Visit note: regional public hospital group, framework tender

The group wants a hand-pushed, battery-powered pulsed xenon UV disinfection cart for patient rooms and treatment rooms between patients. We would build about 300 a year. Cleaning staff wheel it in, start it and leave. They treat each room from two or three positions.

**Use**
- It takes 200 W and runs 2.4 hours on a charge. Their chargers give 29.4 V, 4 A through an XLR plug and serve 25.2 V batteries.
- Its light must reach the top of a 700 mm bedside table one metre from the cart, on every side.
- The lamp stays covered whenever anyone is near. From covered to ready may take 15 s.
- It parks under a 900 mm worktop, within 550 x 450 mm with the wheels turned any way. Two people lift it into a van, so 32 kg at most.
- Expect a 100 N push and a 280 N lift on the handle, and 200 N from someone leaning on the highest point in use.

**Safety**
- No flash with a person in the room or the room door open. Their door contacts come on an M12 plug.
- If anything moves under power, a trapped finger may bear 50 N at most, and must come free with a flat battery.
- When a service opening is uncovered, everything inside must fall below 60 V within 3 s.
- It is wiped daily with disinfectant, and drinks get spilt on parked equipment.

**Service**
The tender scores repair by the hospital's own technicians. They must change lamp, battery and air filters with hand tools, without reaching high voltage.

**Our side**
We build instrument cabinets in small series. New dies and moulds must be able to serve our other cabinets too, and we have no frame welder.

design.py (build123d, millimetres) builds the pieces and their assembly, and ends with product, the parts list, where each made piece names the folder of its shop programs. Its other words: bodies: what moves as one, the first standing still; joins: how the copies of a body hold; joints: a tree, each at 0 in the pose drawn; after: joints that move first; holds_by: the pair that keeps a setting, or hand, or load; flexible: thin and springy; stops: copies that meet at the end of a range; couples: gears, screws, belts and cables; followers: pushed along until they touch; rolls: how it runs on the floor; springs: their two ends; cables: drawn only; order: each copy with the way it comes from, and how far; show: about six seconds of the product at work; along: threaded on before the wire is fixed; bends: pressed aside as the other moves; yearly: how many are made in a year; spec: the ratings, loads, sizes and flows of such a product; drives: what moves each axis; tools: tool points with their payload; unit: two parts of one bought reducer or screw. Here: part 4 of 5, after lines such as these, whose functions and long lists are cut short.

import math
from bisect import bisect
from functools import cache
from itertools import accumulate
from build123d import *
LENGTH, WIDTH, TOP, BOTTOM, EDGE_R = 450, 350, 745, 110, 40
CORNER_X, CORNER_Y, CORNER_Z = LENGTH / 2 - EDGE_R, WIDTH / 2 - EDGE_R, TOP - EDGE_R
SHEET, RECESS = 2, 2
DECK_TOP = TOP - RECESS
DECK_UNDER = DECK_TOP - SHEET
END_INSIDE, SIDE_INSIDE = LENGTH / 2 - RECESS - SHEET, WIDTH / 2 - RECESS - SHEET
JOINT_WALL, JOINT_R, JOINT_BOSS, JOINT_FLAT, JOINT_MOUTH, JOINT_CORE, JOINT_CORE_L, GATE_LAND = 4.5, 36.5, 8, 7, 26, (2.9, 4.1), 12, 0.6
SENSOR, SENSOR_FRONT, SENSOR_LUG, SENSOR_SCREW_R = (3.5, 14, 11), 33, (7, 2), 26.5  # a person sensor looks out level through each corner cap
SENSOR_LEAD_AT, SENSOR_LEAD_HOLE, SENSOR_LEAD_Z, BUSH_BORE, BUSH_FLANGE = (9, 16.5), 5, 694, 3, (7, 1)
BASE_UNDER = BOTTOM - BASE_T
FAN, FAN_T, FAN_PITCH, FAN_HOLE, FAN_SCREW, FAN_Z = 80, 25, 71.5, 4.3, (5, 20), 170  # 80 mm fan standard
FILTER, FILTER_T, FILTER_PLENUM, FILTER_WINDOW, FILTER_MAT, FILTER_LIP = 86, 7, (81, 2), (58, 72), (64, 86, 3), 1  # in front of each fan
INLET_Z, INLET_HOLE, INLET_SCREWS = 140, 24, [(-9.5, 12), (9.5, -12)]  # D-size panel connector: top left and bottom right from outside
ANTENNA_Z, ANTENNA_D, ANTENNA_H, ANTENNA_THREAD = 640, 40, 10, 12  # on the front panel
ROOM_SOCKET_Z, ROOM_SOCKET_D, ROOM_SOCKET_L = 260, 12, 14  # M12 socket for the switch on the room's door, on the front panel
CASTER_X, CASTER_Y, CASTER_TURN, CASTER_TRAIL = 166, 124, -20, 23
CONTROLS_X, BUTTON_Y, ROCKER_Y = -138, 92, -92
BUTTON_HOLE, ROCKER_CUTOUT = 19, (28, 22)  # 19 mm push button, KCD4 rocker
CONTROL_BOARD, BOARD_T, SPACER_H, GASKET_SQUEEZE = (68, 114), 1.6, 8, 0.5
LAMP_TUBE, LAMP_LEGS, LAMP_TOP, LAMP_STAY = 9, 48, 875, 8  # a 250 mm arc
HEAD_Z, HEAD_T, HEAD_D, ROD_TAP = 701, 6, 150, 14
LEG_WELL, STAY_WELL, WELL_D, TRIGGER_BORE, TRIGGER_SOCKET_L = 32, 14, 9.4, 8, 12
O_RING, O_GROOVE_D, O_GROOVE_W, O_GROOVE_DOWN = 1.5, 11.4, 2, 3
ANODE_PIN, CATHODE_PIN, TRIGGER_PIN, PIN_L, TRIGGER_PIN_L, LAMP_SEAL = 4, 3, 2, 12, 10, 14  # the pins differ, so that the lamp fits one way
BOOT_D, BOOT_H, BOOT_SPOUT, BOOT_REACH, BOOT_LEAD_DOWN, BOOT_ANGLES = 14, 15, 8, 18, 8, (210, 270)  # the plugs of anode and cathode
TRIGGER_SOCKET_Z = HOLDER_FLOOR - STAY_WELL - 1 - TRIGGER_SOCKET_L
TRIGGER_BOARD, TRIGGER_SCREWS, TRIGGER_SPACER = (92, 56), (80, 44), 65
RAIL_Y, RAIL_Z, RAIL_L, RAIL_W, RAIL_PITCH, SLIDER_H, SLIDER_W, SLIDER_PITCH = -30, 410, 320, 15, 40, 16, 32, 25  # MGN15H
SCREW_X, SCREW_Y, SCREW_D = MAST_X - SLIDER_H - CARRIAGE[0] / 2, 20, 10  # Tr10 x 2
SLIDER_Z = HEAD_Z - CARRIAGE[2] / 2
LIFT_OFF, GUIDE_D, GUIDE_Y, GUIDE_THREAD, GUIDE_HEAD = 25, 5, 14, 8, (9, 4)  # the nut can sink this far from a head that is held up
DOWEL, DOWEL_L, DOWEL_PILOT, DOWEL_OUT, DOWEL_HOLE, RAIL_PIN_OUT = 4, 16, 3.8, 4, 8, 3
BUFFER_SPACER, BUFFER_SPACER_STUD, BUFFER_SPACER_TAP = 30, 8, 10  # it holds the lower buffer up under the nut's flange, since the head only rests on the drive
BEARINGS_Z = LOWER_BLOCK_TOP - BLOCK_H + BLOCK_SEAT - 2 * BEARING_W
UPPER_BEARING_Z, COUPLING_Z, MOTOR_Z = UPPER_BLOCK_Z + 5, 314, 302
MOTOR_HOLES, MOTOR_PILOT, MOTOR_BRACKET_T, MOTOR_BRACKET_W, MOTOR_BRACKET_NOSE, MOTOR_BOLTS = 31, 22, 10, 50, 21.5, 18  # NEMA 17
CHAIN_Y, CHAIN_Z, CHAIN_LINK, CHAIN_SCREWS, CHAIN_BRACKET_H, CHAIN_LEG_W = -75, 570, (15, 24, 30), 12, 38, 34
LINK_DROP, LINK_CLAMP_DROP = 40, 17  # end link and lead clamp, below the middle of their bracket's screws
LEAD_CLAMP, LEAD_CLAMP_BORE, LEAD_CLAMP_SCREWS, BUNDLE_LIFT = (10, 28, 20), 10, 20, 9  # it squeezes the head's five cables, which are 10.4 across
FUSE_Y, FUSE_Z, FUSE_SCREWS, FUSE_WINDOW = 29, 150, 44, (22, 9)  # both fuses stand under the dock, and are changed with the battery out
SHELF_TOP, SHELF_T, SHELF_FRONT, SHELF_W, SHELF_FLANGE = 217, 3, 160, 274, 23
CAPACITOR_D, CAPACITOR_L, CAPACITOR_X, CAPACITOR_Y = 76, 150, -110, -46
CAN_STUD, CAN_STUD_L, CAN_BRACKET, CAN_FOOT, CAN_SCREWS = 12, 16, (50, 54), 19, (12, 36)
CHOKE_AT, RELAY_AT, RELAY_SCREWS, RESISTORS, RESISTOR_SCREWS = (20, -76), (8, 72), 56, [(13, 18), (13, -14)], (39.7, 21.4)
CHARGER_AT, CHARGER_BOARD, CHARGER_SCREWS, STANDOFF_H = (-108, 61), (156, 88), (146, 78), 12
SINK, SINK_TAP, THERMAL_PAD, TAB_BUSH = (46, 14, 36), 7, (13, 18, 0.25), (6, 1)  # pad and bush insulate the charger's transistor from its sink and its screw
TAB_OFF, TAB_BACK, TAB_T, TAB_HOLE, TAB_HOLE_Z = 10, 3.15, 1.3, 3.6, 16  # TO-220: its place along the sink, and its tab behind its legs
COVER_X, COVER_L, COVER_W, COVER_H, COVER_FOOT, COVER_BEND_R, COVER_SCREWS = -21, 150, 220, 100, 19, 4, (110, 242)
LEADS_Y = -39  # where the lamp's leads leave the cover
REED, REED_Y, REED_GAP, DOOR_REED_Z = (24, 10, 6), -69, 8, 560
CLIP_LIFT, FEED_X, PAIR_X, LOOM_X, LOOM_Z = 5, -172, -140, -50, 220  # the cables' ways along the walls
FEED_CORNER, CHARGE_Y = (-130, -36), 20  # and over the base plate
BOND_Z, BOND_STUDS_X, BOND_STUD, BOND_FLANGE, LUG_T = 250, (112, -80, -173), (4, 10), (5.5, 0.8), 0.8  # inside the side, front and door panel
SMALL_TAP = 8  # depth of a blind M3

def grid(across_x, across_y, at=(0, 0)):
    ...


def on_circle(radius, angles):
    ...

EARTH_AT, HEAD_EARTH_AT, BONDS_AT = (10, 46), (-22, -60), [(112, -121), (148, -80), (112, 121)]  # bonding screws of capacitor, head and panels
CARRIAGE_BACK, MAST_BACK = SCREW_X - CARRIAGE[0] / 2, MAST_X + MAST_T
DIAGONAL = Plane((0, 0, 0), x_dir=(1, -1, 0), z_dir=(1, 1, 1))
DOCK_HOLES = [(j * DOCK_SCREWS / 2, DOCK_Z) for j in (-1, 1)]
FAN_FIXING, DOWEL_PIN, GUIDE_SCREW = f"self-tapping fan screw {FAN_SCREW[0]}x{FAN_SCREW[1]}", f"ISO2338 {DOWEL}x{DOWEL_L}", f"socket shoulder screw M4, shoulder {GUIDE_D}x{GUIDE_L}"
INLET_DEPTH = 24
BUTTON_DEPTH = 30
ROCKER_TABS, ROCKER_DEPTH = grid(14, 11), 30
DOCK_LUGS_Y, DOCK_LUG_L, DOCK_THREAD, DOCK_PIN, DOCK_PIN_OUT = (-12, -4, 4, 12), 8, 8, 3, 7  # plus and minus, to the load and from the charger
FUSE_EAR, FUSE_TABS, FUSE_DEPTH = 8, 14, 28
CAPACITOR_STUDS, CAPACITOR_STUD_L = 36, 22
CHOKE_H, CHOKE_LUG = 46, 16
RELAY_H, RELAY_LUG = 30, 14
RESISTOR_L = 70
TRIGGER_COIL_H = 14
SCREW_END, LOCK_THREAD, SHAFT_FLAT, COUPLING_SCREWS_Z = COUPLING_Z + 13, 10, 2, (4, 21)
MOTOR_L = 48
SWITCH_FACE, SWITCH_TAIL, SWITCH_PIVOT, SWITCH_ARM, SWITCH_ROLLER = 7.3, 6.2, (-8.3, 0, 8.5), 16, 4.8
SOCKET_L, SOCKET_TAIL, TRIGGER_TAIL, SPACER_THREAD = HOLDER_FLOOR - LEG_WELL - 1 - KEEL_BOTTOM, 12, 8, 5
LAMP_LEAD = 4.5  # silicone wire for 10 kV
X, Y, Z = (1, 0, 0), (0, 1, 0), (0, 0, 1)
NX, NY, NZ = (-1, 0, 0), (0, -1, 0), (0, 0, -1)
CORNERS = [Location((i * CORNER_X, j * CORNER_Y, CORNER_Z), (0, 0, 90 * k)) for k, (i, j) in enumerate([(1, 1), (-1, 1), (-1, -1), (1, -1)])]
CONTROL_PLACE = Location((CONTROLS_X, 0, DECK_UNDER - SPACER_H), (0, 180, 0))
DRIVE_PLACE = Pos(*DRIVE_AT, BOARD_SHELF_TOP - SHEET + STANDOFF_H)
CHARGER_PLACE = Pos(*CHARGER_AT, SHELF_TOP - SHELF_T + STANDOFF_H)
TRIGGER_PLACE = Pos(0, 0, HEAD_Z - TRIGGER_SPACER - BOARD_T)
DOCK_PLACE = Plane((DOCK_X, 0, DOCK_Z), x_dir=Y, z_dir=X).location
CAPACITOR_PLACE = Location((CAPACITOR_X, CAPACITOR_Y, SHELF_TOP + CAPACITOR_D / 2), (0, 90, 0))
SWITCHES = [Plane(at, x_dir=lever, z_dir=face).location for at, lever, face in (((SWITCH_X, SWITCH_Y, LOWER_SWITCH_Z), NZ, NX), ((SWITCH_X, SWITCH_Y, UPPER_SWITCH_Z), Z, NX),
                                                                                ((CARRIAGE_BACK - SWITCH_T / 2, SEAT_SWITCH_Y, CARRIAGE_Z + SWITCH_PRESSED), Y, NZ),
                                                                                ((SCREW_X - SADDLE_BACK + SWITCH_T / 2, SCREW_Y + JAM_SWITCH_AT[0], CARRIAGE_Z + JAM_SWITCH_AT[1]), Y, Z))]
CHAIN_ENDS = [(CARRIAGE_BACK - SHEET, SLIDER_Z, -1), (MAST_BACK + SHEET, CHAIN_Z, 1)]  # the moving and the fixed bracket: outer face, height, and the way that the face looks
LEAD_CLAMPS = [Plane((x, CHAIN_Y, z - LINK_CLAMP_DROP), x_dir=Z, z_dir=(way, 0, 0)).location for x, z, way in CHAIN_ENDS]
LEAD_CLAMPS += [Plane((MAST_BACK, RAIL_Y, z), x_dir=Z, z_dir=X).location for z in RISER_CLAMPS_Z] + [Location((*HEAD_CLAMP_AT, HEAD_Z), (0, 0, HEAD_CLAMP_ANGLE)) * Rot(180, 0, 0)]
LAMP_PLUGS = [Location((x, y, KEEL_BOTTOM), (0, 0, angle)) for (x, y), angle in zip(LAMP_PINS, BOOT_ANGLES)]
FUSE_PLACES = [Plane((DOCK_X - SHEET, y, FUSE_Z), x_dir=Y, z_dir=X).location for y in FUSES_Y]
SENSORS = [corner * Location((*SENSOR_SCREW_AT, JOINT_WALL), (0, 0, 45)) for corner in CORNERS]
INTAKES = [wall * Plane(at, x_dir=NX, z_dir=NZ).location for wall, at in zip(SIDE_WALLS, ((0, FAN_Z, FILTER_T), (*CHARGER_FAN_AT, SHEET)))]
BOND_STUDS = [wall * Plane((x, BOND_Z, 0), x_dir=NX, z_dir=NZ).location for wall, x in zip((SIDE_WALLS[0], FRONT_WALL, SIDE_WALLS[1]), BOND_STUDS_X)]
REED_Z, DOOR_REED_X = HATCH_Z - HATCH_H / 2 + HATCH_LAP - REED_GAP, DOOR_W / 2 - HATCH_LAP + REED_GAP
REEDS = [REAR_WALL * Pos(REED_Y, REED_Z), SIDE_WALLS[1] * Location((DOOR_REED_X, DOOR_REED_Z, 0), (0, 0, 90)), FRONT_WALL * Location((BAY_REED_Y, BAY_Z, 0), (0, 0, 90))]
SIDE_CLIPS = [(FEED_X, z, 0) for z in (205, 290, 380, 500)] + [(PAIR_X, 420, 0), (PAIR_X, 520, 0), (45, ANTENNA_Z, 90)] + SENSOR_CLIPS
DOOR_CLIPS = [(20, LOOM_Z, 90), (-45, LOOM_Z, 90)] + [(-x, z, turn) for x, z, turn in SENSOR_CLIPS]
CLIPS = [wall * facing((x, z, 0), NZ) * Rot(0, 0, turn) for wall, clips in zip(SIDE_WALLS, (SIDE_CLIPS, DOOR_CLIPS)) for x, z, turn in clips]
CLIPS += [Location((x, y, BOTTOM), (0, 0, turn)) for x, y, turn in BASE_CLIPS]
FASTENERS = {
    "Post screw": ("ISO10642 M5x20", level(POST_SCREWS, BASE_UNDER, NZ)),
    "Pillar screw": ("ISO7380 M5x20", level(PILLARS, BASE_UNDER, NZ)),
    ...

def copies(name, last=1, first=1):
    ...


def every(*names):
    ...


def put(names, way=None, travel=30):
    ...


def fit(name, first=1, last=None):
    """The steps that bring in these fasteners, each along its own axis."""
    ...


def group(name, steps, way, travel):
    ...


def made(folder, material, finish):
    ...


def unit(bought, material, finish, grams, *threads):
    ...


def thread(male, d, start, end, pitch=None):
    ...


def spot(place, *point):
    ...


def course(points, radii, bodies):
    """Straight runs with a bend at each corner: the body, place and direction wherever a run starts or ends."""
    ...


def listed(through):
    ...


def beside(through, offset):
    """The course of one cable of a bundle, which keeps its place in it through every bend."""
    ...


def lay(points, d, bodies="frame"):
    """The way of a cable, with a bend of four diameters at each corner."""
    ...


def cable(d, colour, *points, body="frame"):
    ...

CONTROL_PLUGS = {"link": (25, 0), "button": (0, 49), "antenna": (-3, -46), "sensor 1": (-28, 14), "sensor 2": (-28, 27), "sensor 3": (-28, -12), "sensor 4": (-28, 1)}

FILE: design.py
DRIVE_PLUGS = {"fan 1": (37, -50.5), "room": (37, -41.5), "upper": (37, -31), "lower": (37, -20.5), "seated": (37, -8), "motor": (37, 7), "charger": (37, 23.5), "relay": (37, 37.5), "fan 2": (37, 48),
               "power": (-34, -44), "link": (-35, 5), "door": (-37, 36), "hatch": (-37, 49)}
CHARGER_PLUGS = {"power": (-66, -4), "control": (-10, -38), "trigger": (30, -35), "plus": (72, 21), "minus": (72, -22)}
TRIGGER_PLUG, PLUG_H = (26, -18), 9
# The head's cables as one bundle: each one's diameter, and its place by radius and angle
LANES = {"anode": (LAMP_LEAD, 2.95, 95), "cathode": (LAMP_LEAD, 2.95, 195), "trigger": (4, 3.2, 8), "switches": (3, 3.7, 262), "earth": (2.4, 4, 310)}
BUNDLE_START, BUNDLE_BEND = (104, -70, SHELF_TOP + BUNDLE_LIFT), 20


def wiring():
    control, drive, charger = ({name: spot(place, *at, BOARD_T + PLUG_H) for name, at in plugs.items()} for place, plugs in ((CONTROL_PLACE, CONTROL_PLUGS), (DRIVE_PLACE, DRIVE_PLUGS), (CHARGER_PLACE, CHARGER_PLUGS)))
    at_z = lambda p, z: (p[0], p[1], z)
    bridge = lambda a, z, b: [a, at_z(a, z), at_z(b, z), b]
    over, under = drive["motor"][2] + 18, SHELF_TOP + COVER_H + 30  # above the drive board, and below its shelf
    plus, minus, charge_minus, charge_plus = (spot(DOCK_PLACE, y, 0, -DOCK_LUG_L) for y in DOCK_LUGS_Y)
    in_minus, in_plus, out_minus, out_plus = ((CONTROLS_X + x, ROCKER_Y + y, DECK_TOP - ROCKER_DEPTH) for x, y in ROCKER_TABS)
    fuse_out, fuse_in, charge_out, charge_in = (spot(place, j * FUSE_TABS / 2, 0, -FUSE_DEPTH) for place in FUSE_PLACES for j in (-1, 1))
    inlet_minus, inlet_plus = ((SHEET - LENGTH / 2 + INLET_DEPTH, j * 4, INLET_Z) for j in (-1, 1))
    anode, cathode = (spot(CAPACITOR_PLACE, -3.2, j * CAPACITOR_STUDS / 2, CAPACITOR_L / 2 + CAPACITOR_STUD_L - 4) for j in (-1, 1))
    choke_out, choke_in = ((CHOKE_AT[0] + i * CHOKE_LUG, CHOKE_AT[1], SHELF_TOP + CHOKE_H + 9) for i in (-1, 1))
    relay_in, relay_out = ((RELAY_AT[0] + i * RELAY_LUG, RELAY_AT[1], SHELF_TOP + RELAY_H + 8) for i in (-1, 1))
    first_out, first_in, second_in, second_out = ((x + i * (RESISTOR_L / 2 - 2), y, SHELF_TOP + 10.2) for x, y in RESISTORS for i in (-1, 1))
    moving_x, fixed_x = (x + way * BUNDLE_LIFT for x, _, way in CHAIN_ENDS)
    riser_x, lead_z, base_z, link, bend = MAST_BACK + BUNDLE_LIFT, HEAD_Z - BUNDLE_LIFT, BOTTOM + CLIP_LIFT, CHAIN_LINK[2] / 2, (fixed_x - moving_x) / 2
    side_y, wall_y, cover_end, floor_z = SHELF_W / 2 + 12, CLIP_LIFT - SIDE_INSIDE, COVER_X + COVER_L / 2, SHELF_TOP + 4
    past_clamp = lambda run: spot(LEAD_CLAMPS[-1], run, 0, BUNDLE_LIFT)
    loop = [(x, CHAIN_Y, CHAIN_Z - LINK_DROP - 2 * link - bend) for x in (fixed_x, moving_x)]
    chain = course([at_z(loop[0], CHAIN_Z - LINK_DROP - link), *loop, at_z(loop[1], SLIDER_Z - LINK_DROP - link)], [bend] * 2, ["frame"] * 3 + ["head"])
    riser = [BUNDLE_START, (riser_x, *BUNDLE_START[1:]), (riser_x, RAIL_Y, BUNDLE_START[2] + RAIL_Y - BUNDLE_START[1]), (riser_x, RAIL_Y, CHAIN_Z + link), at_z(loop[0], CHAIN_Z + link)]
    bundle = course([*riser, *loop, at_z(loop[1], lead_z), past_clamp(LEAD_CLAMP[0] / 2)], [BUNDLE_BEND] * 4 + [bend] * 2 + [BUNDLE_BEND], ["frame"] * 7 + ["head"] * 2)
    bundle.insert(-3, chain[-1])

    def to_head(name, colour, start, run, *end, joins=0):
        """Into the bundle, up the mast's clamps, through the drag chain and the clamp on the head, and on by run before it turns off."""
        d, radius, angle = LANES[name]
        way = beside(bundle, (0, *on_circle(radius, [angle])[0]))[joins:]
        (_, first, inward), (_, last, outward) = way[0], way[-1]
        return {"d": d, "finish": f"{colour} rubber", "through": lay([*start, first - inward * 12, first], d) + listed(way[1:-1]) + lay([last, last + outward * run, *end], d, "head")}

    def into_plug(k, pin):
        return [spot(LAMP_PLUGS[k], x, 0, -BOOT_LEAD_DOWN) for x in (BOOT_REACH + 14, pin / 2)]

    def feed(j):
        """Over the base plate and up the side panel, clip by clip; the two leads lie side by side."""
        x, y = FEED_CORNER[0] + 2 * j, FEED_CORNER[1] - 2 * j
        return [(-45, y, base_z), (x, y, base_z), (x, -125, base_z), (FEED_X + 2 * j, wall_y, 170), (FEED_X + 2 * j, wall_y, 560)]

    def from_sensor(k):
        """Down through its corner joint, and along the clips at the top of a side wall."""
        place, plug = CORNERS[k], control[f"sensor {k + 1}"]
        turn = spot(place, *SENSOR_LEAD_AT, JOINT_WALL + SENSOR[2] - 3)
        across = (SENSOR_LEAD_AT[1] - SENSOR_LEAD_AT[0]) / math.sqrt(2)
        start = spot(SENSORS[k], SENSOR_FRONT - SENSOR_SCREW_R - SENSOR[0], across, SENSOR[2] - 3)
        x, y, z = math.copysign(CORNER_X - 25, turn[0]), math.copysign(wall_y, turn[1]), SENSOR_LEAD_Z - math.copysign(2, turn[0])
        return cable(2, "grey", start, turn, at_z(turn, z - 4), (x, y, z), (plug[0], y, z), at_z(plug, z), plug)

    def loom(name, lane, x):
        """From the drive board down the door's side, and along its clips as far as x; the cover's way out stays free."""
        row, column = divmod(lane, 3)
        y, z, high, down = -wall_y + 3.5 * (row - 0.5), LOOM_Z + 4.5 * (1 - column), over + 4 * lane, LOOM_X - 4.5 * column
        return [drive[name], at_z(drive[name], high), (down, y, high), (down, y, z), (x, y, z)]

    def from_loom(d, name, lane, x, *end):
        """On from the clips, up to the height of its end."""
        way = loom(name, lane, x)
        return cable(d, "grey", *way, at_z(way[-1], end[0][2]), *end)

    def out_of_cover(lane):
        y = LEADS_Y + lane
        return [(cover_end - 22, y, floor_z), (cover_end + 13 + lane / 2, y, floor_z)]

    lower, upper, seated, jam = (spot(place, 0, 0, -SWITCH_TAIL) for place in SWITCHES)
    bay_reed = spot(REEDS[2], REED[0] / 2, 0, -REED[2] / 2)
    motor_plug, room = (SCREW_X, SCREW_Y + 27.5, MOTOR_Z - MOTOR_L + 6), (END_INSIDE + SHEET - ROOM_SOCKET_L, 0, ROOM_SOCKET_Z)
    relay_way, seated_way = loom("relay", 0, cover_end + 20), loom("seated", 5, riser_x + 9)
    trigger_plug = spot(TRIGGER_PLACE, *TRIGGER_PLUG, BOARD_T + 4)
    return [
        # battery, fuse and main switch; only the short links from the dock to the fuses are unfused
        cable(3.6, "red", plus, (4, *plus[1:]), (4, *fuse_in[1:]), fuse_in),
        cable(3.6, "red", fuse_out, (-5, *fuse_out[1:]), *feed(1), at_z(in_plus, 650), in_plus),
        cable(3.6, "black", minus, (-15, *minus[1:]), *feed(-1), at_z(in_minus, 660), in_minus),
        *[cable(3.6, colour, tab, at_z(tab, 670), (x, wall_y, 570), (x, wall_y, under), (charger["power"][0], charger["power"][1] + dy, under), (charger["power"][0], charger["power"][1] + dy, charger["power"][2]))
          for colour, tab, x, dy in (("red", out_plus, PAIR_X + 4, 3.6), ("black", out_minus, PAIR_X - 4, -3.6))],
        *[cable(2.2, colour, tab, at_z(tab, 695), (drive["power"][0], drive["power"][1] + dy, 520), (drive["power"][0], drive["power"][1] + dy, drive["power"][2])) for colour, tab, dy in (("red", out_plus, 2), ("black", out_minus, -2))],
        # charge socket and its fuse
        *[cable(2.4, colour, start, (-185, *start[1:]), (-162, CHARGE_Y + dy, base_z), (-35, CHARGE_Y + dy, base_z), (0, *end[1:]), end)
          for colour, start, dy, end in (("black", inlet_minus, -2, charge_minus), ("red", inlet_plus, 2, charge_in))],
        cable(2.4, "red", charge_out, (9, *charge_out[1:]), (9, *charge_plus[1:]), charge_plus),
        # bonding straps of side, front and door panel
        *[cable(2.4, "green", spot(stud, 0, -4, 3), spot(stud, 0, -4, 16), (x + 4, y, SHELF_TOP + 20), (x + 4, y, SHELF_TOP + 3)) for stud, (x, y) in zip(BOND_STUDS, BONDS_AT)],
        # control board
        cable(7, "grey", drive["link"], at_z(drive["link"], 500), at_z(control["link"], 620), control["link"]),
        cable(3, "grey", *bridge((CONTROLS_X, BUTTON_Y, DECK_TOP - BUTTON_DEPTH), 690, control["button"])),
        cable(2, "black", (END_INSIDE + SHEET - ANTENNA_THREAD, 0, ANTENNA_Z), (190, 0, ANTENNA_Z), (140, wall_y, ANTENNA_Z), (-50, wall_y, ANTENNA_Z),
              at_z(control["antenna"], ANTENNA_Z), at_z(control["antenna"], DECK_UNDER - SPACER_H - BOARD_T - 1.5)),
        *[from_sensor(k) for k in range(4)],
        # drive board
        from_loom(4, "motor", 1, SCREW_X, motor_plug),
        from_loom(3, "lower", 3, MAST_BACK + 8, (MAST_BACK + 8, *lower[1:]), lower),
        from_loom(3, "upper", 4, MAST_BACK + 13, (MAST_BACK + 13, *upper[1:]), upper),
        from_loom(3, "room", 2, 168, (168, *room[1:]), room),
        cable(2.4, "grey", room, (room[0] - 14, *room[1:]), at_z(bay_reed, 210), bay_reed),
        cable(3, "grey", drive["hatch"], at_z(drive["hatch"], REED_Z), (REED[2] - END_INSIDE, drive["hatch"][1], REED_Z)),
        cable(3, "grey", drive["door"], at_z(drive["door"], 470), (-DOOR_REED_X, SIDE_INSIDE - REED[2] / 2, 470), (-DOOR_REED_X, SIDE_INSIDE - REED[2] / 2, DOOR_REED_Z - REED[0] / 2)),
        *[cable(1.4, colour, (x + dx, y, z), (x + dx, y, over - 6), (x + dx, v, over - 6), (x + dx, v, top + 16 + dx), (u + dx, v, top + 16 + dx), (u + dx, v, top))
          for (x, y, z), (u, v, top) in ((drive[f"fan {k}"], spot(place, -25, FAN / 2, FILTER_T + 10)) for k, place in enumerate(INTAKES, 1)) for colour, dx in (("red", 0.8), ("black", -0.8))],
        cable(4, "grey", drive["charger"], at_z(drive["charger"], over), (drive["charger"][0] + 8, side_y, over), (drive["charger"][0] + 8, side_y, under), at_z(charger["control"], under), charger["control"]),
        cable(3, "grey", *relay_way, (cover_end + 20, RELAY_AT[1], relay_way[-1][2]), (RELAY_AT[0] + 22, RELAY_AT[1], relay_way[-1][2])),
        # high voltage, in silicone wire
        cable(3, "red", *bridge(charger["plus"], 300, anode)),
        cable(3, "white", *bridge(charger["minus"], 288, cathode)),
        cable(4.5, "red", *bridge(anode, 294, choke_in)),
        cable(3, "red", *bridge(anode, 308, relay_in)),
        cable(3, "red", *bridge(relay_out, 275, first_in)),
        cable(3, "red", *bridge(first_out, 246, second_in)),
        cable(3, "white", *bridge(second_out, 280, cathode)),
        cable(2.4, "green", *bridge(cathode, 273, (EARTH_AT[0], EARTH_AT[1] + 4, SHELF_TOP + 3))),
        {"d": 16, "finish": "black plastic", "through": listed(chain)},
        to_head("anode", "red", [choke_out, at_z(choke_out, 300), at_z(out_of_cover(-2)[0], 300), *out_of_cover(-2)], 18, *into_plug(0, ANODE_PIN)),
        to_head("cathode", "white", [(cathode[0] + 4, cathode[1], cathode[2] - 3.2), (0, cathode[1], cathode[2] - 3.2), *out_of_cover(-7)], 26, *into_plug(1, CATHODE_PIN)),
        to_head("trigger", "grey", [charger["trigger"], at_z(charger["trigger"], 268), (15, 0, 268), *out_of_cover(6)], 32,
                at_z(past_clamp(37), trigger_plug[2]), (trigger_plug[0], -55, trigger_plug[2]), (trigger_plug[0], trigger_plug[1] - 6, trigger_plug[2])),
        to_head("earth", "green", [(EARTH_AT[0] + 4, EARTH_AT[1], SHELF_TOP + 3), (EARTH_AT[0] + 4, EARTH_AT[1], 258), at_z(out_of_cover(2)[0], 258), *out_of_cover(2)], 10,
                (HEAD_EARTH_AT[0] + 4.5, HEAD_EARTH_AT[1] + 1, HEAD_Z - 2.5)),
        to_head("switches", "grey", [*seated_way, at_z(seated_way[-1], 250), (riser_x + 9, 0, 250)], 13, at_z(past_clamp(18), 665), (52, -40, 665), (52, -20, lead_z), at_z(seated, lead_z), seated, joins=4),
        # on from the lift-off switch to the jam switch, with slack for the lift-off
        cable(2.4, "grey", seated, at_z(seated, lead_z), (51, 20, lead_z), (51, 40, 650), (51, -35, 630), (jam[0], -30, jam[2] - 10), at_z(jam, jam[2] - 10), jam, body=["head"] * 4 + ["saddle"] * 4),
        cable(3, "white", spot(TRIGGER_PLACE, 0, 0, BOARD_T + TRIGGER_COIL_H), (0, 0, TRIGGER_SOCKET_Z - TRIGGER_TAIL), body="head"),
    ]


# Rails: 25.2 V, 9 A from the battery's dock through the 15 A fuse under it and the two-pole main switch, which cuts every load (2.5 mm2 to the charger, 0.75 mm2 to the drive board);
#   5 V, 0.5 A from the drive board's converter; 3.3 V, 0.2 A on the control board; 2.5 kV, 140 W and 220 V, 2 mA from the charger board, both with bleeders.
#   The outside charger gives 29.4 V, 4 A through the socket and the 5 A fuse under the dock.
# Safety chain, 25.2 V, 0.1 A behind a 250 mA fuse: hatch reed, door reed, battery door reed, the switch on the room's door and the upper limit switch lie in series, in this order, and their far end is the only supply
#   of the dump relay's coil and of the charger's controller. An open contact, a broken wire or an earth fault stops the charger and empties the capacitor.
#   The controller reads the chain behind the first two reeds, behind the room's door and at its end. An open hatch or service door puts the stepper driver to sleep, in hardware.
#   The jam switch hangs behind the room's door: while either is open, a gate blocks every upward step, and the lamp can only be stowed.
# Any of the four person sensors blocks ARM and FIRE in hardware; the controller also disarms at a second press of the button, and after a misfire.
#   It raises the lamp only after the leaving delay, with the room empty. It backs the lift down when the jam switch opens, and stops it when the lift-off switch opens before the lower limit switch has.
# Lift motor (0.64 A peak, fixed): the drive board's DRV8825, four cores. Fans (pulsed down to 24 V) and dump relay: its MOSFETs, two cores each.
#   Its inputs: the limit switches, which open at the ends (the upper one changes over, three cores), and by four cores the lift-off switch, which opens as the saddle leaves the carriage,
#   and the jam switch, which opens as the nut rises against its spring.
#   Leads with unlike pins have unlike plugs there: only the two fans share one, and the first two reeds, which may change places. The battery door's reed is wired to the room's door socket.
# Start button, LCD, sounder, person sensors (three cores each) and antenna: the control board, which reaches the drive board by the 20-core link. ARM and FIRE enter the charger board by optocouplers.
# Flash: capacitor, choke, lamp and back; the trigger board gets 220 V and the firing pulse from the charger board by three cores, and its transformer feeds the socket under the lamp's stay.
# The capacitor's minus is tied to the shelf. The head and the side, front and door panels have a bonding wire each; frame, rear panel, deck and doors are clamped by their screws, on lands that are masked for anodising.
# Air: both fans blow in through filters, 2.5 l/s into the battery bay and 6.5 l/s across the charger, and it leaves high in the service door; 60 W warm it by 6 K.
CABLES = wiring()

SHEET_METAL, EXTRUSION, BAR = "aluminium 5052-H32", "aluminium 6063-T6", "aluminium 6061-T6"
FROSTED, BRIGHT, PLAIN = "#a6a8ab anodised aluminium", "#c3c5c8 anodised aluminium", "aluminium"
CASTER = "twin-wheel swivel castor 75 mm, 50 kg, M10 stem, rear pair with pedal brake"
STEPPER, GUIDE, LEAD_SCREW = "stepper motor NEMA 17, 0.4 N m at 1.5 A, for a 24 V driver", "linear guide MGN15H, rail 320", "lead screw Tr10x2 with bronze flange nut, ends, neck and flange machined"
MICRO_SWITCH, LAMP, BUTTON = "roller lever micro switch SS-01GL2, gold contacts, 30 V 0.1 A", "xenon flash lamp, quartz U, 3 kV, 100 J at 2 Hz, 200 W", "stainless push button switch 19 mm, 3 A, with nut"
ROOM_SOCKET, BATTERY_PLUG = "M12 panel socket with nut, 60 V 4 A, for the room's door switch", "floating blind-mate battery plug, four poles, 60 V 30 A"
AIR_FILTER = "filter cassette for an 80 mm fan, with slide-out 30 ppi foam mat"
FORKS = copies("Braked caster fork", 2) + copies("Caster fork", 2)
WHEELS = [[f"Caster wheel-{k}", *copies("Caster disc", 2 * k, 2 * k - 1)] for k in range(1, 5)]
LAMP_PARTS, SOCKETS = ["Flash lamp-1", "Lamp electrode-1", "Lamp cathode-1", "Trigger band-1"], ["Lamp socket-1", "Cathode socket-1", "Trigger socket-1"]
ROLLING = [-math.cos(math.radians(CASTER_TURN)), -math.sin(math.radians(CASTER_TURN)), 0]

HOLDER_STEPS = [put("Lamp holder-1"), put(copies("Well seal", 3), Z), put(SOCKETS, NZ, 40)]
CLIPS_ON = {"Side panel-1": copies("Cable clip", len(SIDE_CLIPS)), "Door panel-1": copies("Cable clip", len(SIDE_CLIPS + DOOR_CLIPS), len(SIDE_CLIPS) + 1),
            "Base plate-1": copies("Cable clip", len(CLIPS), len(SIDE_CLIPS + DOOR_CLIPS) + 1)}


def bond(k, way):
    return [put(f"Bonding stud-{k}", way), put(f"Bonding lug-{k}", way), *fit("Bonding nut", k, k)]


def ventilate(k, way, filter_way=None):
    return [put([f"Filter frame-{k}", f"Filter mat-{k}"], filter_way or way), put(f"Fan-{k}", way), *fit("Fan screw", 4 * k - 3, 4 * k)]


HEAD_STEPS = [put("Head plate-1"), put("Lamp block-1", Z), *group("holder", HOLDER_STEPS, Z, 90), *fit("Insulator screw"), put(copies("Rod", 3), Z, 45), *fit("Rod screw"), put("Earth lug-2", NZ), *fit("Head earth screw"),
              put(["Anode plug-1", "Cathode plug-1", "Lead clamp-6"], NZ), *fit("Lead clamp screw", 11, 12),
              put(copies("Trigger spacer", 4), NZ), *group("trigger", [put("Trigger board-1"), put("Trigger transformer-1", Z)], NZ, 30), *fit("Trigger board screw")]
CARRIAGE_STEPS = [put("Carriage-1"), *fit("Carriage dowel"), put("Switch cam-1", Y), *fit("Cam screw"), put(["Limit switch-3", "Switch lever-3"], NX), *fit("Switch screw", 5, 6)]
NUT_STEPS = [put(["Lead screw-1", "Lead nut-1"]), put("Yield spring-1", Z, 110),
             *group("saddle", [put("Nut saddle-1"), put(["Limit switch-4", "Switch lever-4"], X), *fit("Switch screw", 7, 8)], NX, 40), *group("carriage", CARRIAGE_STEPS, Z, 80), *fit("Guide screw")]
SPINDLE_STEPS = [put("Bearing block-1"), put(["Bearing inner ring-1", "Bearing outer ring-1"], NZ), put(["Bearing inner ring-2", "Bearing outer ring-2"], NZ), put("Retainer-1", NZ), *fit("Retainer screw"), put("Buffer spacer-1", Z), put("Buffer-1", Z),
                 *group("screw and carriage", NUT_STEPS, Z, 45), put("Lock nut-1", NZ)]
LIFT_STEPS = [put("Mast-1"), *fit("Rail dowel"), put("Guide rail-1", NX), *fit("Rail screw"), put("Slider-1", Z, 90),
              *group("motor", [put("Motor bracket-1"), put(["Lift motor-1", "Lift motor shaft-1"], NZ), *fit("Motor screw"), put("Coupling-1", Z), *fit("Coupling screw", 1, 1)], NX, 30), *fit("Mast dowel", 1, 2), *fit("Mast screw", 1, 2),
              {"group": "spindle", "steps": SPINDLE_STEPS}, {"put": ["@spindle"], "path": [[0, 0, 15], [-60, 0, 0]]}, *fit("Mast dowel", 3, 4), *fit("Mast screw", 3, 4), *fit("Coupling screw", 2, 2),
              *group("moving bracket", [put("Chain bracket-1"), *fit("Chain clinch nut", 1, 4)], NX, 30), *fit("Slider screw"),
              *group("fixed bracket", [put("Chain bracket-2"), *fit("Chain clinch nut", 5, 8)], X, 30), *fit("Chain bracket screw"),
              put(["Drag chain end-1", "Lead clamp-1"], NX), put(["Drag chain end-2", *copies("Lead clamp", 5, 2)], X), *fit("Chain screw"), *fit("Lead clamp screw", 1, 10),
              {"group": "head", "steps": HEAD_STEPS}, {"put": ["@head"], "path": [[0, 0, 2 * DOWEL_OUT], [-60, 0, 0]]}, *fit("Head screw"),
              *group("upper block", [put("Bearing block-2"), put("Buffer-2", NZ)], Z, 30), *fit("Mast dowel", 5, 6), *fit("Mast screw", 5, 6), put(["Bearing inner ring-3", "Bearing outer ring-3"], Z),
              *[step for k in (1, 2) for step in group(f"limit {k}", [put(f"Switch bracket-{k}"), put([f"Limit switch-{k}", f"Switch lever-{k}"], Y), *fit("Switch screw", 2 * k - 1, 2 * k)], Y, 30)], *fit("Switch bracket screw")]
SINK_STEPS = [put("Heat sink-1"), put("Thermal pad-1", NY), put("Charger transistor-1", NY), put("Insulating bush-1", NY), *fit("Transistor screw")]
SHELF_STEPS = [put("Shelf-1"), *fit("Shelf clinch nut"), *fit("Shelf clinch nut M4"), *fit("Shelf clinch nut M5"), put(copies("Standoff", 4), NZ), put("Capacitor bracket-1", Z), *fit("Can bracket screw"),
               put("Pulse capacitor-1", X), *fit("Can nut"), put("Capacitor band-1", Z, 80), *fit("Band screw"),
               put(["Choke-1", "Dump relay-1", *copies("Dump resistor", 2), "Earth lug-1"], Z), *fit("Choke screw"), *fit("Relay screw"), *fit("Resistor screw"), *fit("Earth screw"),
               *group("charger", [put("Charger board-1"), put("Charger transformer-1", Z), *group("sink", SINK_STEPS, Z, 30)], Z, 30), *fit("Charger screw"), put("High-voltage cover-1", Z, COVER_H + 10), *fit("Cover screw"),
               *group("lift", LIFT_STEPS, Z, 30), *fit("Mast foot screw")]
BOARD_SHELF_STEPS = [put("Board shelf-1"), *fit("Board shelf clinch nut"), put(copies("Standoff", 8, 5), NZ), put("Drive board-1", Z), *fit("Drive board screw")]
REAR_STEPS = [put("Rear panel-1"), *fit("Hatch clinch nut"), put("Reed switch-1", X), *group("board shelf", BOARD_SHELF_STEPS, X, 30), *fit("Rear screw", 1, 2)]
SIDE_STEPS = [put("Side panel-1"), *bond(1, Y), put(CLIPS_ON["Side panel-1"], Y), *ventilate(1, Y, NY), put("Short hood-1", NY)]
DOOR_SIDE_STEPS = [put("Door panel-1"), *bond(3, NY), *fit("Door clinch nut"), put(["Reed switch-2", *CLIPS_ON["Door panel-1"]], NY)]
DOCK_STEPS = [put("Battery clamp-1"), put(["Battery dock-1", *copies("Dock contact", 4)], X), *fit("Dock screw"), put(copies("Fuse holder", 2), NX), *fit("Fuse holder screw")]
FRONT_STEPS = [put("Front panel-1"), *bond(2, NX), *fit("Bay clinch nut"), put(["Antenna-1", "Room door socket-1"], X), *fit("Antenna nut"), put(["Room socket nut-1", "Reed switch-3"], NX)]

TOP_STEPS = [put("Deck-1"), put("Long rail-1", Y), put("Long rail-2", NY), put("Short rail-1", NX), put("Short rail-2", X), put(copies("Corner joint", 4), Z, 45), *fit("Joint screw"),
             put(copies("Lead bush", 4), NZ), {"put": ["Deck seal-1"], "in_place": "poured"},
             *[{"put": [f"Handle plate-{k}"], "path": [[6, 6 * j, 0], [0, 0, -20]]} for k, j in ((1, -1), (2, 1))], put(copies("Handle shim", 2), Z),
             *group("handle", [put("Handle-1"), put(copies("Handle stud", 2), NZ), *fit("Handle set screw")], Z, 30), *fit("Handle screw"),
             put("Display plate-1", Z), put(copies("Light pipe", 2), Z), put(["Sounder membrane-1", *copies("Display spacer", 4)], NZ), *group("display", [put("Control board-1"), put("LCD-1", Z)], NZ, 30),
             *fit("Display screw"), *fit("Display nut"), put("Display gasket-1", Z), put("Start button-1", Z, 35), put("Button nut-1", NZ, 35), put("Main switch-1", Z, 35)]
PANEL_DROP = CORNER_Z - BOTTOM + 10
CORNER_WAYS = [[round(v, 4) for v in (corner * DIAGONAL.location).z_axis.direction] for corner in CORNERS]
PRESSED = {"Shelf-1": every("Shelf clinch nut", "Shelf clinch nut M4", "Shelf clinch nut M5") + copies("Standoff", 4), "Board shelf-1": every("Board shelf clinch nut") + copies("Standoff", 8, 5),
            "Rear panel-1": every("Hatch clinch nut"), "Door panel-1": every("Door clinch nut"), "Front panel-1": every("Bay clinch nut"), "Chain bracket-1": copies("Chain clinch nut", 4), "Chain bracket-2": copies("Chain clinch nut", 8, 5),
            "Mast-1": every("Mast dowel", "Rail dowel"), "Carriage-1": every("Carriage dowel"), **{f"Corner joint-{k}": [f"Corner clip-{k}", f"Lead bush-{k}"] for k in range(1, 5)}}
STUCK = {"Deck-1": ["Display plate-1", "Sounder membrane-1"], "Display plate-1": copies("Light pipe", 2), "LCD-1": ["Display gasket-1"], "Cap-1": ["Cap seal-1"], "Battery door-1": ["Battery pad-1", "Reed magnet-3"],
         "Rear panel-1": ["Reed switch-1"], "Door panel-1": ["Reed switch-2"], "Front panel-1": ["Reed switch-3"], "Hatch-1": ["Reed magnet-1", "Reed magnet-4"],
         "Side panel-1": ["Short hood-1"], "Service door-1": ["Reed magnet-2", "Short hood-2", "Long hood-1"],
         "Deck seal-1": ["Deck-1", *copies("Long rail", 2), *copies("Short rail", 2)]}

product = {
    "name": "Pulsed xenon UV disinfection cart",
    "yearly": 300,
    "pieces": {
        "Base plate": made("base_plate", SHEET_METAL, PLAIN),
        "Post": made("post", EXTRUSION, BRIGHT),
        "Long rail": made("long_rail", EXTRUSION, BRIGHT),
        "Short rail": made("short_rail", EXTRUSION, BRIGHT),
        "Corner joint": made("corner_joint", "aluminium A380", PLAIN),
        "Corner cap": made("corner_cap", "ASA", "black plastic"),
        "Long sill": made("long_sill", EXTRUSION, BRIGHT),
        "Short sill": made("short_sill", EXTRUSION, BRIGHT),
        "Side panel": made("side_panel", SHEET_METAL, FROSTED),
        "Door panel": made("door_panel", SHEET_METAL, FROSTED),
        "Service door": made("service_door", SHEET_METAL, FROSTED),
        "Short hood": made("short_hood", SHEET_METAL, FROSTED),
        "Long hood": made("long_hood", SHEET_METAL, FROSTED),
        "Front panel": made("front_panel", SHEET_METAL, FROSTED),
        "Rear panel": made("rear_panel", SHEET_METAL, FROSTED),
        "Socket plate": made("socket_plate", SHEET_METAL, PLAIN),
        "Hatch": made("hatch", SHEET_METAL, FROSTED),
        "Deck": made("deck", SHEET_METAL, FROSTED),
        "Collar gasket": made("collar_gasket", "foam", "black rubber"),  # closed-cell EPDM foam
        "Collar": made("collar", BAR, FROSTED),
        "Display plate": made("display_plate", "acrylic", "#d8d8dc plastic"),
        "Display gasket": made("display_gasket", "rubber EPDM", "black rubber"),
        "Handle": made("handle", "aluminium A356", "#c3c5c8 paint"),
        "Handle stud": made("handle_stud", "stainless steel 303", "stainless steel"),
        "Handle shim": made("handle_shim", SHEET_METAL, PLAIN),
        "Handle plate": made("handle_plate", SHEET_METAL, PLAIN),
        "Battery pad": made("battery_pad", "foam", "black rubber"),  # closed-cell EPDM foam
        "Battery door": made("battery_door", SHEET_METAL, FROSTED),
        "Battery clamp": made("battery_clamp", "galvanised steel DX51D", "zinc steel"),
        "Pillar": made("pillar", BAR, PLAIN),
        "Shelf": made("shelf", SHEET_METAL, PLAIN),
        "Board shelf": made("board_shelf", SHEET_METAL, PLAIN),
        "Capacitor band": made("capacitor_band", "stainless steel 304", "stainless steel") | {"flexible": True},
        "Capacitor bracket": made("capacitor_bracket", "galvanised steel DX51D", "zinc steel"),
        "High-voltage cover": made("high_voltage_cover", "PC V0", "clear"),
        "Mast": made("mast", BAR, PLAIN),
        "Top plate": made("top_plate", SHEET_METAL, PLAIN),
        "Bearing block": made("bearing_block", BAR, PLAIN),
        "Retainer": made("retainer", SHEET_METAL, PLAIN),
        "Motor bracket": made("motor_bracket", BAR, PLAIN),
        "Carriage": made("carriage", BAR, PLAIN),
        "Switch bracket": made("switch_bracket", SHEET_METAL, PLAIN),
        "Chain bracket": made("chain_bracket", SHEET_METAL, PLAIN),
        "Head plate": made("head_plate", SHEET_METAL, PLAIN),
        "Rod": made("rod", EXTRUSION, BRIGHT),
        "Lamp block": made("lamp_block", "phenolic laminate", "black plastic"),
        "Lamp holder": made("lamp_holder", "PTFE", "white plastic"),
        "Cap": made("cap", BAR, FROSTED),
        "Cap seal": made("cap_seal", "foam", "light grey rubber"),  # ultra-soft silicone foam, 10 kPa at 25%, which bears the UV
        "Control board": made("control_board", "FR4", "green plastic"),
        "Drive board": made("drive_board", "FR4", "green plastic"),
        "Charger board": made("charger_board", "FR4", "green plastic"),
        "Trigger board": made("trigger_board", "FR4", "green plastic"),
        "Battery tray": made("battery_tray", SHEET_METAL, PLAIN),
        "Switch cam": made("switch_cam", "acetal (POM)", "white plastic"),
        "Nut saddle": made("nut_saddle", SHEET_METAL, PLAIN),
        "Yield spring": made("yield_spring", "spring steel", "blackened steel"),
        "Lamp keeper": made("lamp_keeper", "PTFE", "white plastic"),
        "Deck seal": unit("bead of clear polyurethane sealant, proof against disinfectants", "TPU", "clear", 2),
        "Filter frame": unit(AIR_FILTER, "ABS", "black plastic", 14),
        "Filter mat": unit(AIR_FILTER, "foam", "dark grey rubber", 0.6),
        "Bonding stud": unit("capacitor-discharge weld stud ISO 13918 PT M4x10, AlMg3", "aluminium", PLAIN, 0.4, thread(True, BOND_STUD[0], (0, 0, BOND_FLANGE[1]), (0, 0, BOND_STUD[1]))),
        "Bonding lug": unit("serrated ring terminal M4, tinned", "copper", "steel", 0.35),
        "Lead clamp": unit("split cable clamp 10 mm with rubber insert", "rubber EPDM", "black plastic", 6),
        "Anode plug": unit("right-angle plug for a 4 mm pin, in a silicone boot, 10 kV", "silicone", "red rubber", 4),
        "Cathode plug": unit("right-angle plug for a 3 mm pin, in a silicone boot, 10 kV", "silicone", "white rubber", 4),
        "Corner clip": unit("tubular spring clip for a 3.2 stud, 4.8 x 9", "spring steel", "blackened steel", 0.4),
        "Caster stem": unit(CASTER, "steel", "zinc steel", 90, thread(True, 10, (0, 0, BASE_UNDER), (0, 0, BASE_UNDER + 25))),
        "Braked caster fork": unit(CASTER, "PA6", "#26272a plastic", 150),  # its pedal tips down and locks wheel and swivel
        "Caster fork": unit(CASTER, "PA6", "#26272a plastic", 130),
        "Caster wheel": unit(CASTER, "PA6", "#303134 plastic", 160),
        "Caster disc": unit(CASTER, "PA6", "#9a9ea3 plastic", 8),
        "Caster washer": {"bought": "ISO7089 M10"},
        "Charge socket": unit("D-size XLR charging socket 30 V 10 A with dust cap", "PA6", "black plastic", 25),
        "Reed switch": unit("self-adhesive reed switch 0.5 A, closes at 15 mm", "ABS", "white plastic", 4),
        "Reed magnet": unit("self-adhesive actuator magnet 24 x 10 x 6", "ABS", "white plastic", 4),
        "Cable clip": unit("self-adhesive cable clip 19 x 19", "PA6", "white plastic", 1),
        "Antenna": unit("433 MHz low-profile antenna 40 x 10 with bulkhead jack", "ABS", "black plastic", 18, thread(True, 6, (0, 0, 0), (0, 0, -ANTENNA_THREAD))),
        "Room door socket": unit(ROOM_SOCKET, "brass", "steel", 12, thread(True, ROOM_SOCKET_D, (0, 0, 0), (0, 0, -ROOM_SOCKET_L), 1)),
        "Room socket nut": unit(ROOM_SOCKET, "brass", "steel", 2, thread(False, ROOM_SOCKET_D, (0, 0, 0), (0, 0, 3), 1)),
        "Person sensor": unit("potted 60 GHz radar presence sensor, 120 degrees, 6 m, 5 V 0.1 W", "PBT-GF30", "black plastic", 1.2),
        "Lead bush": unit("push-in rubber grommet for a 5 mm hole, bore 3", "rubber EPDM", "black rubber", 0.1),
        "Sounder membrane": unit("self-adhesive water-repellent polyester acoustic vent 8", "PET", "black plastic", 0.03),
        "Fan": unit("fan 80 x 80 x 25, 24 V 2 W", "PBT-GF30", "black plastic", 80),
        "LCD": unit("TFT display module 37 x 59, 3.3 V 0.2 W", "glass", "#e2e4e6 plastic", 22),
        "Light pipe": unit("light pipe 3 x 7", "PC", "dark grey plastic", 0.1),
        "Display spacer": unit("nylon spacer 6 x 3.2 x 8", "PA6", "white plastic", 0.2),
        "Collar spacer": unit("aluminium spacer 7 x 4.3 x 2", "aluminium", PLAIN, 0.13),
        "Trigger spacer": unit("nylon hexagon spacer M3 x 65, male and female", "PA6", "white plastic", 2, thread(True, 3, (0, 0, 0), (0, 0, SPACER_THREAD)), thread(False, 3, (0, 0, -TRIGGER_SPACER), (0, 0, SMALL_TAP - TRIGGER_SPACER))),
        "Start button": unit(BUTTON, "stainless steel 304", "stainless steel", 24, thread(True, BUTTON_HOLE, (0, 0, 0), (0, 0, -18), 1)),
        "Button nut": unit(BUTTON, "stainless steel 304", "stainless steel", 3, thread(False, BUTTON_HOLE, (0, 0, 0), (0, 0, 3), 1)),
        "Main switch": unit("two-pole rocker switch KCD4, 30 V 20 A", "PA6", "black plastic", 16),
        "Battery": unit("slide-in lithium-ion battery pack 7S8P 25.2 V 28 Ah with protection board and thermistor", "PVC", "blue plastic", 3050),
        "Battery dock": unit(BATTERY_PLUG, "PA6", "black plastic", 16, *[thread(False, 3, (x, 0, 0), (x, 0, DOCK_THREAD)) for x, _ in DOCK_HOLES]),
        "Dock contact": unit(BATTERY_PLUG, "brass", "brass", 2.8),
        "Fuse holder": unit("panel-mount blade fuse holder 32 V 30 A", "PA6", "black plastic", 16, *[thread(False, 3, (i * FUSE_SCREWS / 2, 0, 0), (i * FUSE_SCREWS / 2, 0, -FUSE_EAR)) for i in (-1, 1)]),
        "Main fuse": unit("blade fuse 15 A", "PA6", "blue plastic", 2),
        "Charge fuse": unit("blade fuse 5 A", "PA6", "orange plastic", 2),
        # 69 J at 2.5 kV; through 12 uH the lamp takes 1300 A, 3.4 kA/cm2, for 45 us, and does not ring
        "Pulse capacitor": unit("polypropylene pulse capacitor 22 uF 3 kV, can with M12 stud", "aluminium", PLAIN, 1050, thread(True, CAN_STUD, (0, 0, -CAPACITOR_L / 2), (0, 0, -CAPACITOR_L / 2 - CAN_STUD_L))),
        "Choke": unit("potted pulse choke 12 uH 3 kA, 5 kV", "copper", "copper", 520),
        "Dump relay": unit("high-voltage relay 5 kV, normally closed, coil 24 V 1 W", "PBT-GF30", "black plastic", 90),
        "Dump resistor": unit("aluminium-housed resistor 10 kohm 50 W, 2.5 kV", "aluminium", "gold", 35),
        "Earth lug": unit("ring terminal M4", "copper", "brass", 0.35),
        "Standoff": {"bought": f"STANDOFF M3x{STANDOFF_H}"},
        "Charger transformer": unit("potted flyback transformer ETD39, 1 : 70 : 6, 8 uH, 200 W", "ferrite", "yellow plastic", 150),
        "Heat sink": unit("solder-in heat sink 46 x 14 x 36, tapped M3", "aluminium", "black paint", 30, thread(False, 3, *[(TAB_OFF, depth - SINK[1] / 2, TAB_HOLE_Z) for depth in (0, SINK_TAP)])),
        "Charger transistor": unit("MOSFET IPP075N15N3, TO-220, 150 V", "copper", "black plastic", 2),
        "Thermal pad": unit("insulating thermal pad for TO-220, 13 x 18 x 0.25, silicone on glass cloth", "silicone", "light grey rubber", 0.1),
        "Insulating bush": unit("insulating bush for TO-220, M3", "PPS-GF40", "black plastic", 0.05),
        "Trigger transformer": unit("potted trigger transformer 220 V to 13 kV", "PBT-GF30", "red plastic", 12),
        "Guide rail": unit(GUIDE, "steel", "steel", 340),
        "Slider": unit(GUIDE, "steel", "steel", 92, *[thread(False, 3, (-SLIDER_H, y, z), (4 - SLIDER_H, y, z)) for y, z in grid(SLIDER_PITCH, SLIDER_PITCH)]),
        "Bearing inner ring": {"bought": "BEARING 626"},
        "Bearing outer ring": {"bought": "BEARING 626"},
        "Buffer": unit("rubber buffer 15 x 8 with M4 stud", "rubber NR", "black rubber", 5, thread(True, 4, (0, 0, 0), (0, 0, -8))),
        "Buffer spacer": unit(f"steel hexagon spacer M4 x {BUFFER_SPACER}, male and female", "steel", "zinc steel", 10, thread(True, 4, (0, 0, 0), (0, 0, -BUFFER_SPACER_STUD)),
                              thread(False, 4, (0, 0, BUFFER_SPACER), (0, 0, BUFFER_SPACER - BUFFER_SPACER_TAP))),
        "Lead screw": unit(LEAD_SCREW, "stainless steel 304", "stainless steel", 208, thread(True, 6, (0, 0, BEARINGS_Z - LOCK_THREAD), (0, 0, BEARINGS_Z + 1))),
        "Lead nut": unit(LEAD_SCREW, "phosphor bronze", "brass", 75),
        "Coupling": unit("beam coupling 19 x 25, 5 to 5", "aluminium", PLAIN, 15, *[thread(False, 4, (-2.5, 0, z), (-9.5, 0, z)) for z in COUPLING_SCREWS_Z]),
        "Lift motor": unit(STEPPER, "steel", "black paint", 360, *[thread(False, 3, (x, y, 0), (x, y, -4.5)) for x, y in grid(MOTOR_HOLES, MOTOR_HOLES)]),
        "Lift motor shaft": unit(STEPPER, "steel", "steel", 10),
        "Limit switch": unit(MICRO_SWITCH, "PBT-GF30", "black plastic", 2),
        "Switch lever": unit(MICRO_SWITCH, "stainless spring steel 301", "stainless steel", 0.4),
        "Drag chain end": unit("end link of a drag chain 12 x 20, R28", "PA6-GF30", "black plastic", 6),
        "Lamp socket": unit("4 mm lamella spring socket, M6", "brass", "brass", 4, thread(True, 6, (0, 0, 0), (0, 0, SOCKET_L))),
        "Cathode socket": unit("3 mm lamella spring socket, M6", "brass", "brass", 4, thread(True, 6, (0, 0, 0), (0, 0, SOCKET_L))),
        "Trigger socket": unit("2 mm lamella spring socket, M4", "brass", "brass", 1.5, thread(True, 4, (0, 0, 0), (0, 0, TRIGGER_SOCKET_L))),
        "Well seal": {"bought": f"ORING {LAMP_TUBE}x{O_RING}", "material": "rubber FKM"},
        "Flash lamp": unit(LAMP, "glass", "clear", 42),
        "Lamp electrode": unit(LAMP, "tungsten", "steel", 16),
        "Lamp cathode": unit(LAMP, "tungsten", "steel", 11),
        "Trigger band": unit(LAMP, "nickel", "steel", 5),
        **{name: {"bought": bought, "finish": "blackened steel" if name in ("Handle set screw", "Inlet screw") else "stainless steel"} for name, (bought, _) in FASTENERS.items()},
        "Fan screw": unit(FAN_FIXING, "steel", "blackened steel", 3, thread(True, FAN_SCREW[0], (0, 0, 0), (0, 0, -FAN_SCREW[1]), -1.6)),
        "Guide screw": unit(GUIDE_SCREW, "stainless steel 303", "stainless steel", 12, thread(True, 4, (0, 0, 0), (0, 0, -GUIDE_THREAD))),
    },
    "bodies": {
        "frame": ["Base plate-1"],
        "nut": ["Lead nut-1"],
        "saddle": ["Nut saddle-1", "Limit switch-4", *copies("Switch screw", 8, 7)],
        "head": ["Slider-1", "Carriage-1", "Switch cam-1", "Limit switch-3", *copies("Switch screw", 6, 5), "Head plate-1", *copies("Rod", 3), "Lamp block-1", "Lamp holder-1", *copies("Well seal", 3), *SOCKETS, *LAMP_PARTS,
                 "Trigger board-1", "Trigger transformer-1", *copies("Trigger spacer", 4), "Cap-1", "Cap seal-1", "Chain bracket-1", "Drag chain end-1", *copies("Chain screw", 2), *copies("Chain clinch nut", 4), "Earth lug-2",
                 "Lead clamp-1", "Lead clamp-6", *copies("Lead clamp screw", 2), *copies("Lead clamp screw", 12, 11), "Anode plug-1", "Cathode plug-1", "Lamp keeper-1", "Keeper screw-1",
                 *every("Guide screw", "Carriage dowel", "Cam screw", "Slider screw", "Head screw", "Rod screw", "Insulator screw", "Trigger board screw", "Cap screw", "Head earth screw")],
        "spindle": ["Lead screw-1", "Coupling-1", "Lift motor shaft-1", "Lock nut-1", *copies("Bearing inner ring", 3), *every("Coupling screw")],
        **{f"lever {k}": [f"Switch lever-{k}"] for k in (1, 2, 3, 4)},
        **{f"fork {k}": [name] for k, name in enumerate(FORKS, 1)},
        **{f"wheel {k}": names for k, names in enumerate(WHEELS, 1)},
    },
    "joins": [
        *[[name, sheet, "press"] for sheet, names in PRESSED.items() for name in names],
        *[[name, on, "glue"] for stuck in (STUCK, CLIPS_ON) for on, names in stuck.items() for name in names],
        *[[f"Bonding stud-{k}", panel, "weld"] for k, panel in enumerate(("Side panel-1", "Front panel-1", "Door panel-1"), 1)],
        ["Main switch-1", "Deck-1", "snap"], *[[f"Corner clip-{k}", f"Corner cap-{k}", "clamp"] for k in range(1, 5)],
        ["LCD-1", "Control board-1", "solder"], *[[name, "Charger board-1", "solder"] for name in ("Charger transformer-1", "Heat sink-1", "Charger transistor-1")], ["Trigger transformer-1", "Trigger board-1", "solder"],
        ["Bearing inner ring-3", "Lead screw-1", "press"],  # the journal is k5, and drawn at its nominal size
        # spring contacts grip the fuses' blades, the lamp's pins and the sockets' tails, which pull out by hand
        ["Main fuse-1", "Fuse holder-1", "press"], ["Charge fuse-1", "Fuse holder-2", "press"], *[[pin, socket, "press"] for pin, socket in zip(LAMP_PARTS[1:], SOCKETS)],
        ["Anode plug-1", "Lamp socket-1", "press"], ["Cathode plug-1", "Cathode socket-1", "press"],
    ],
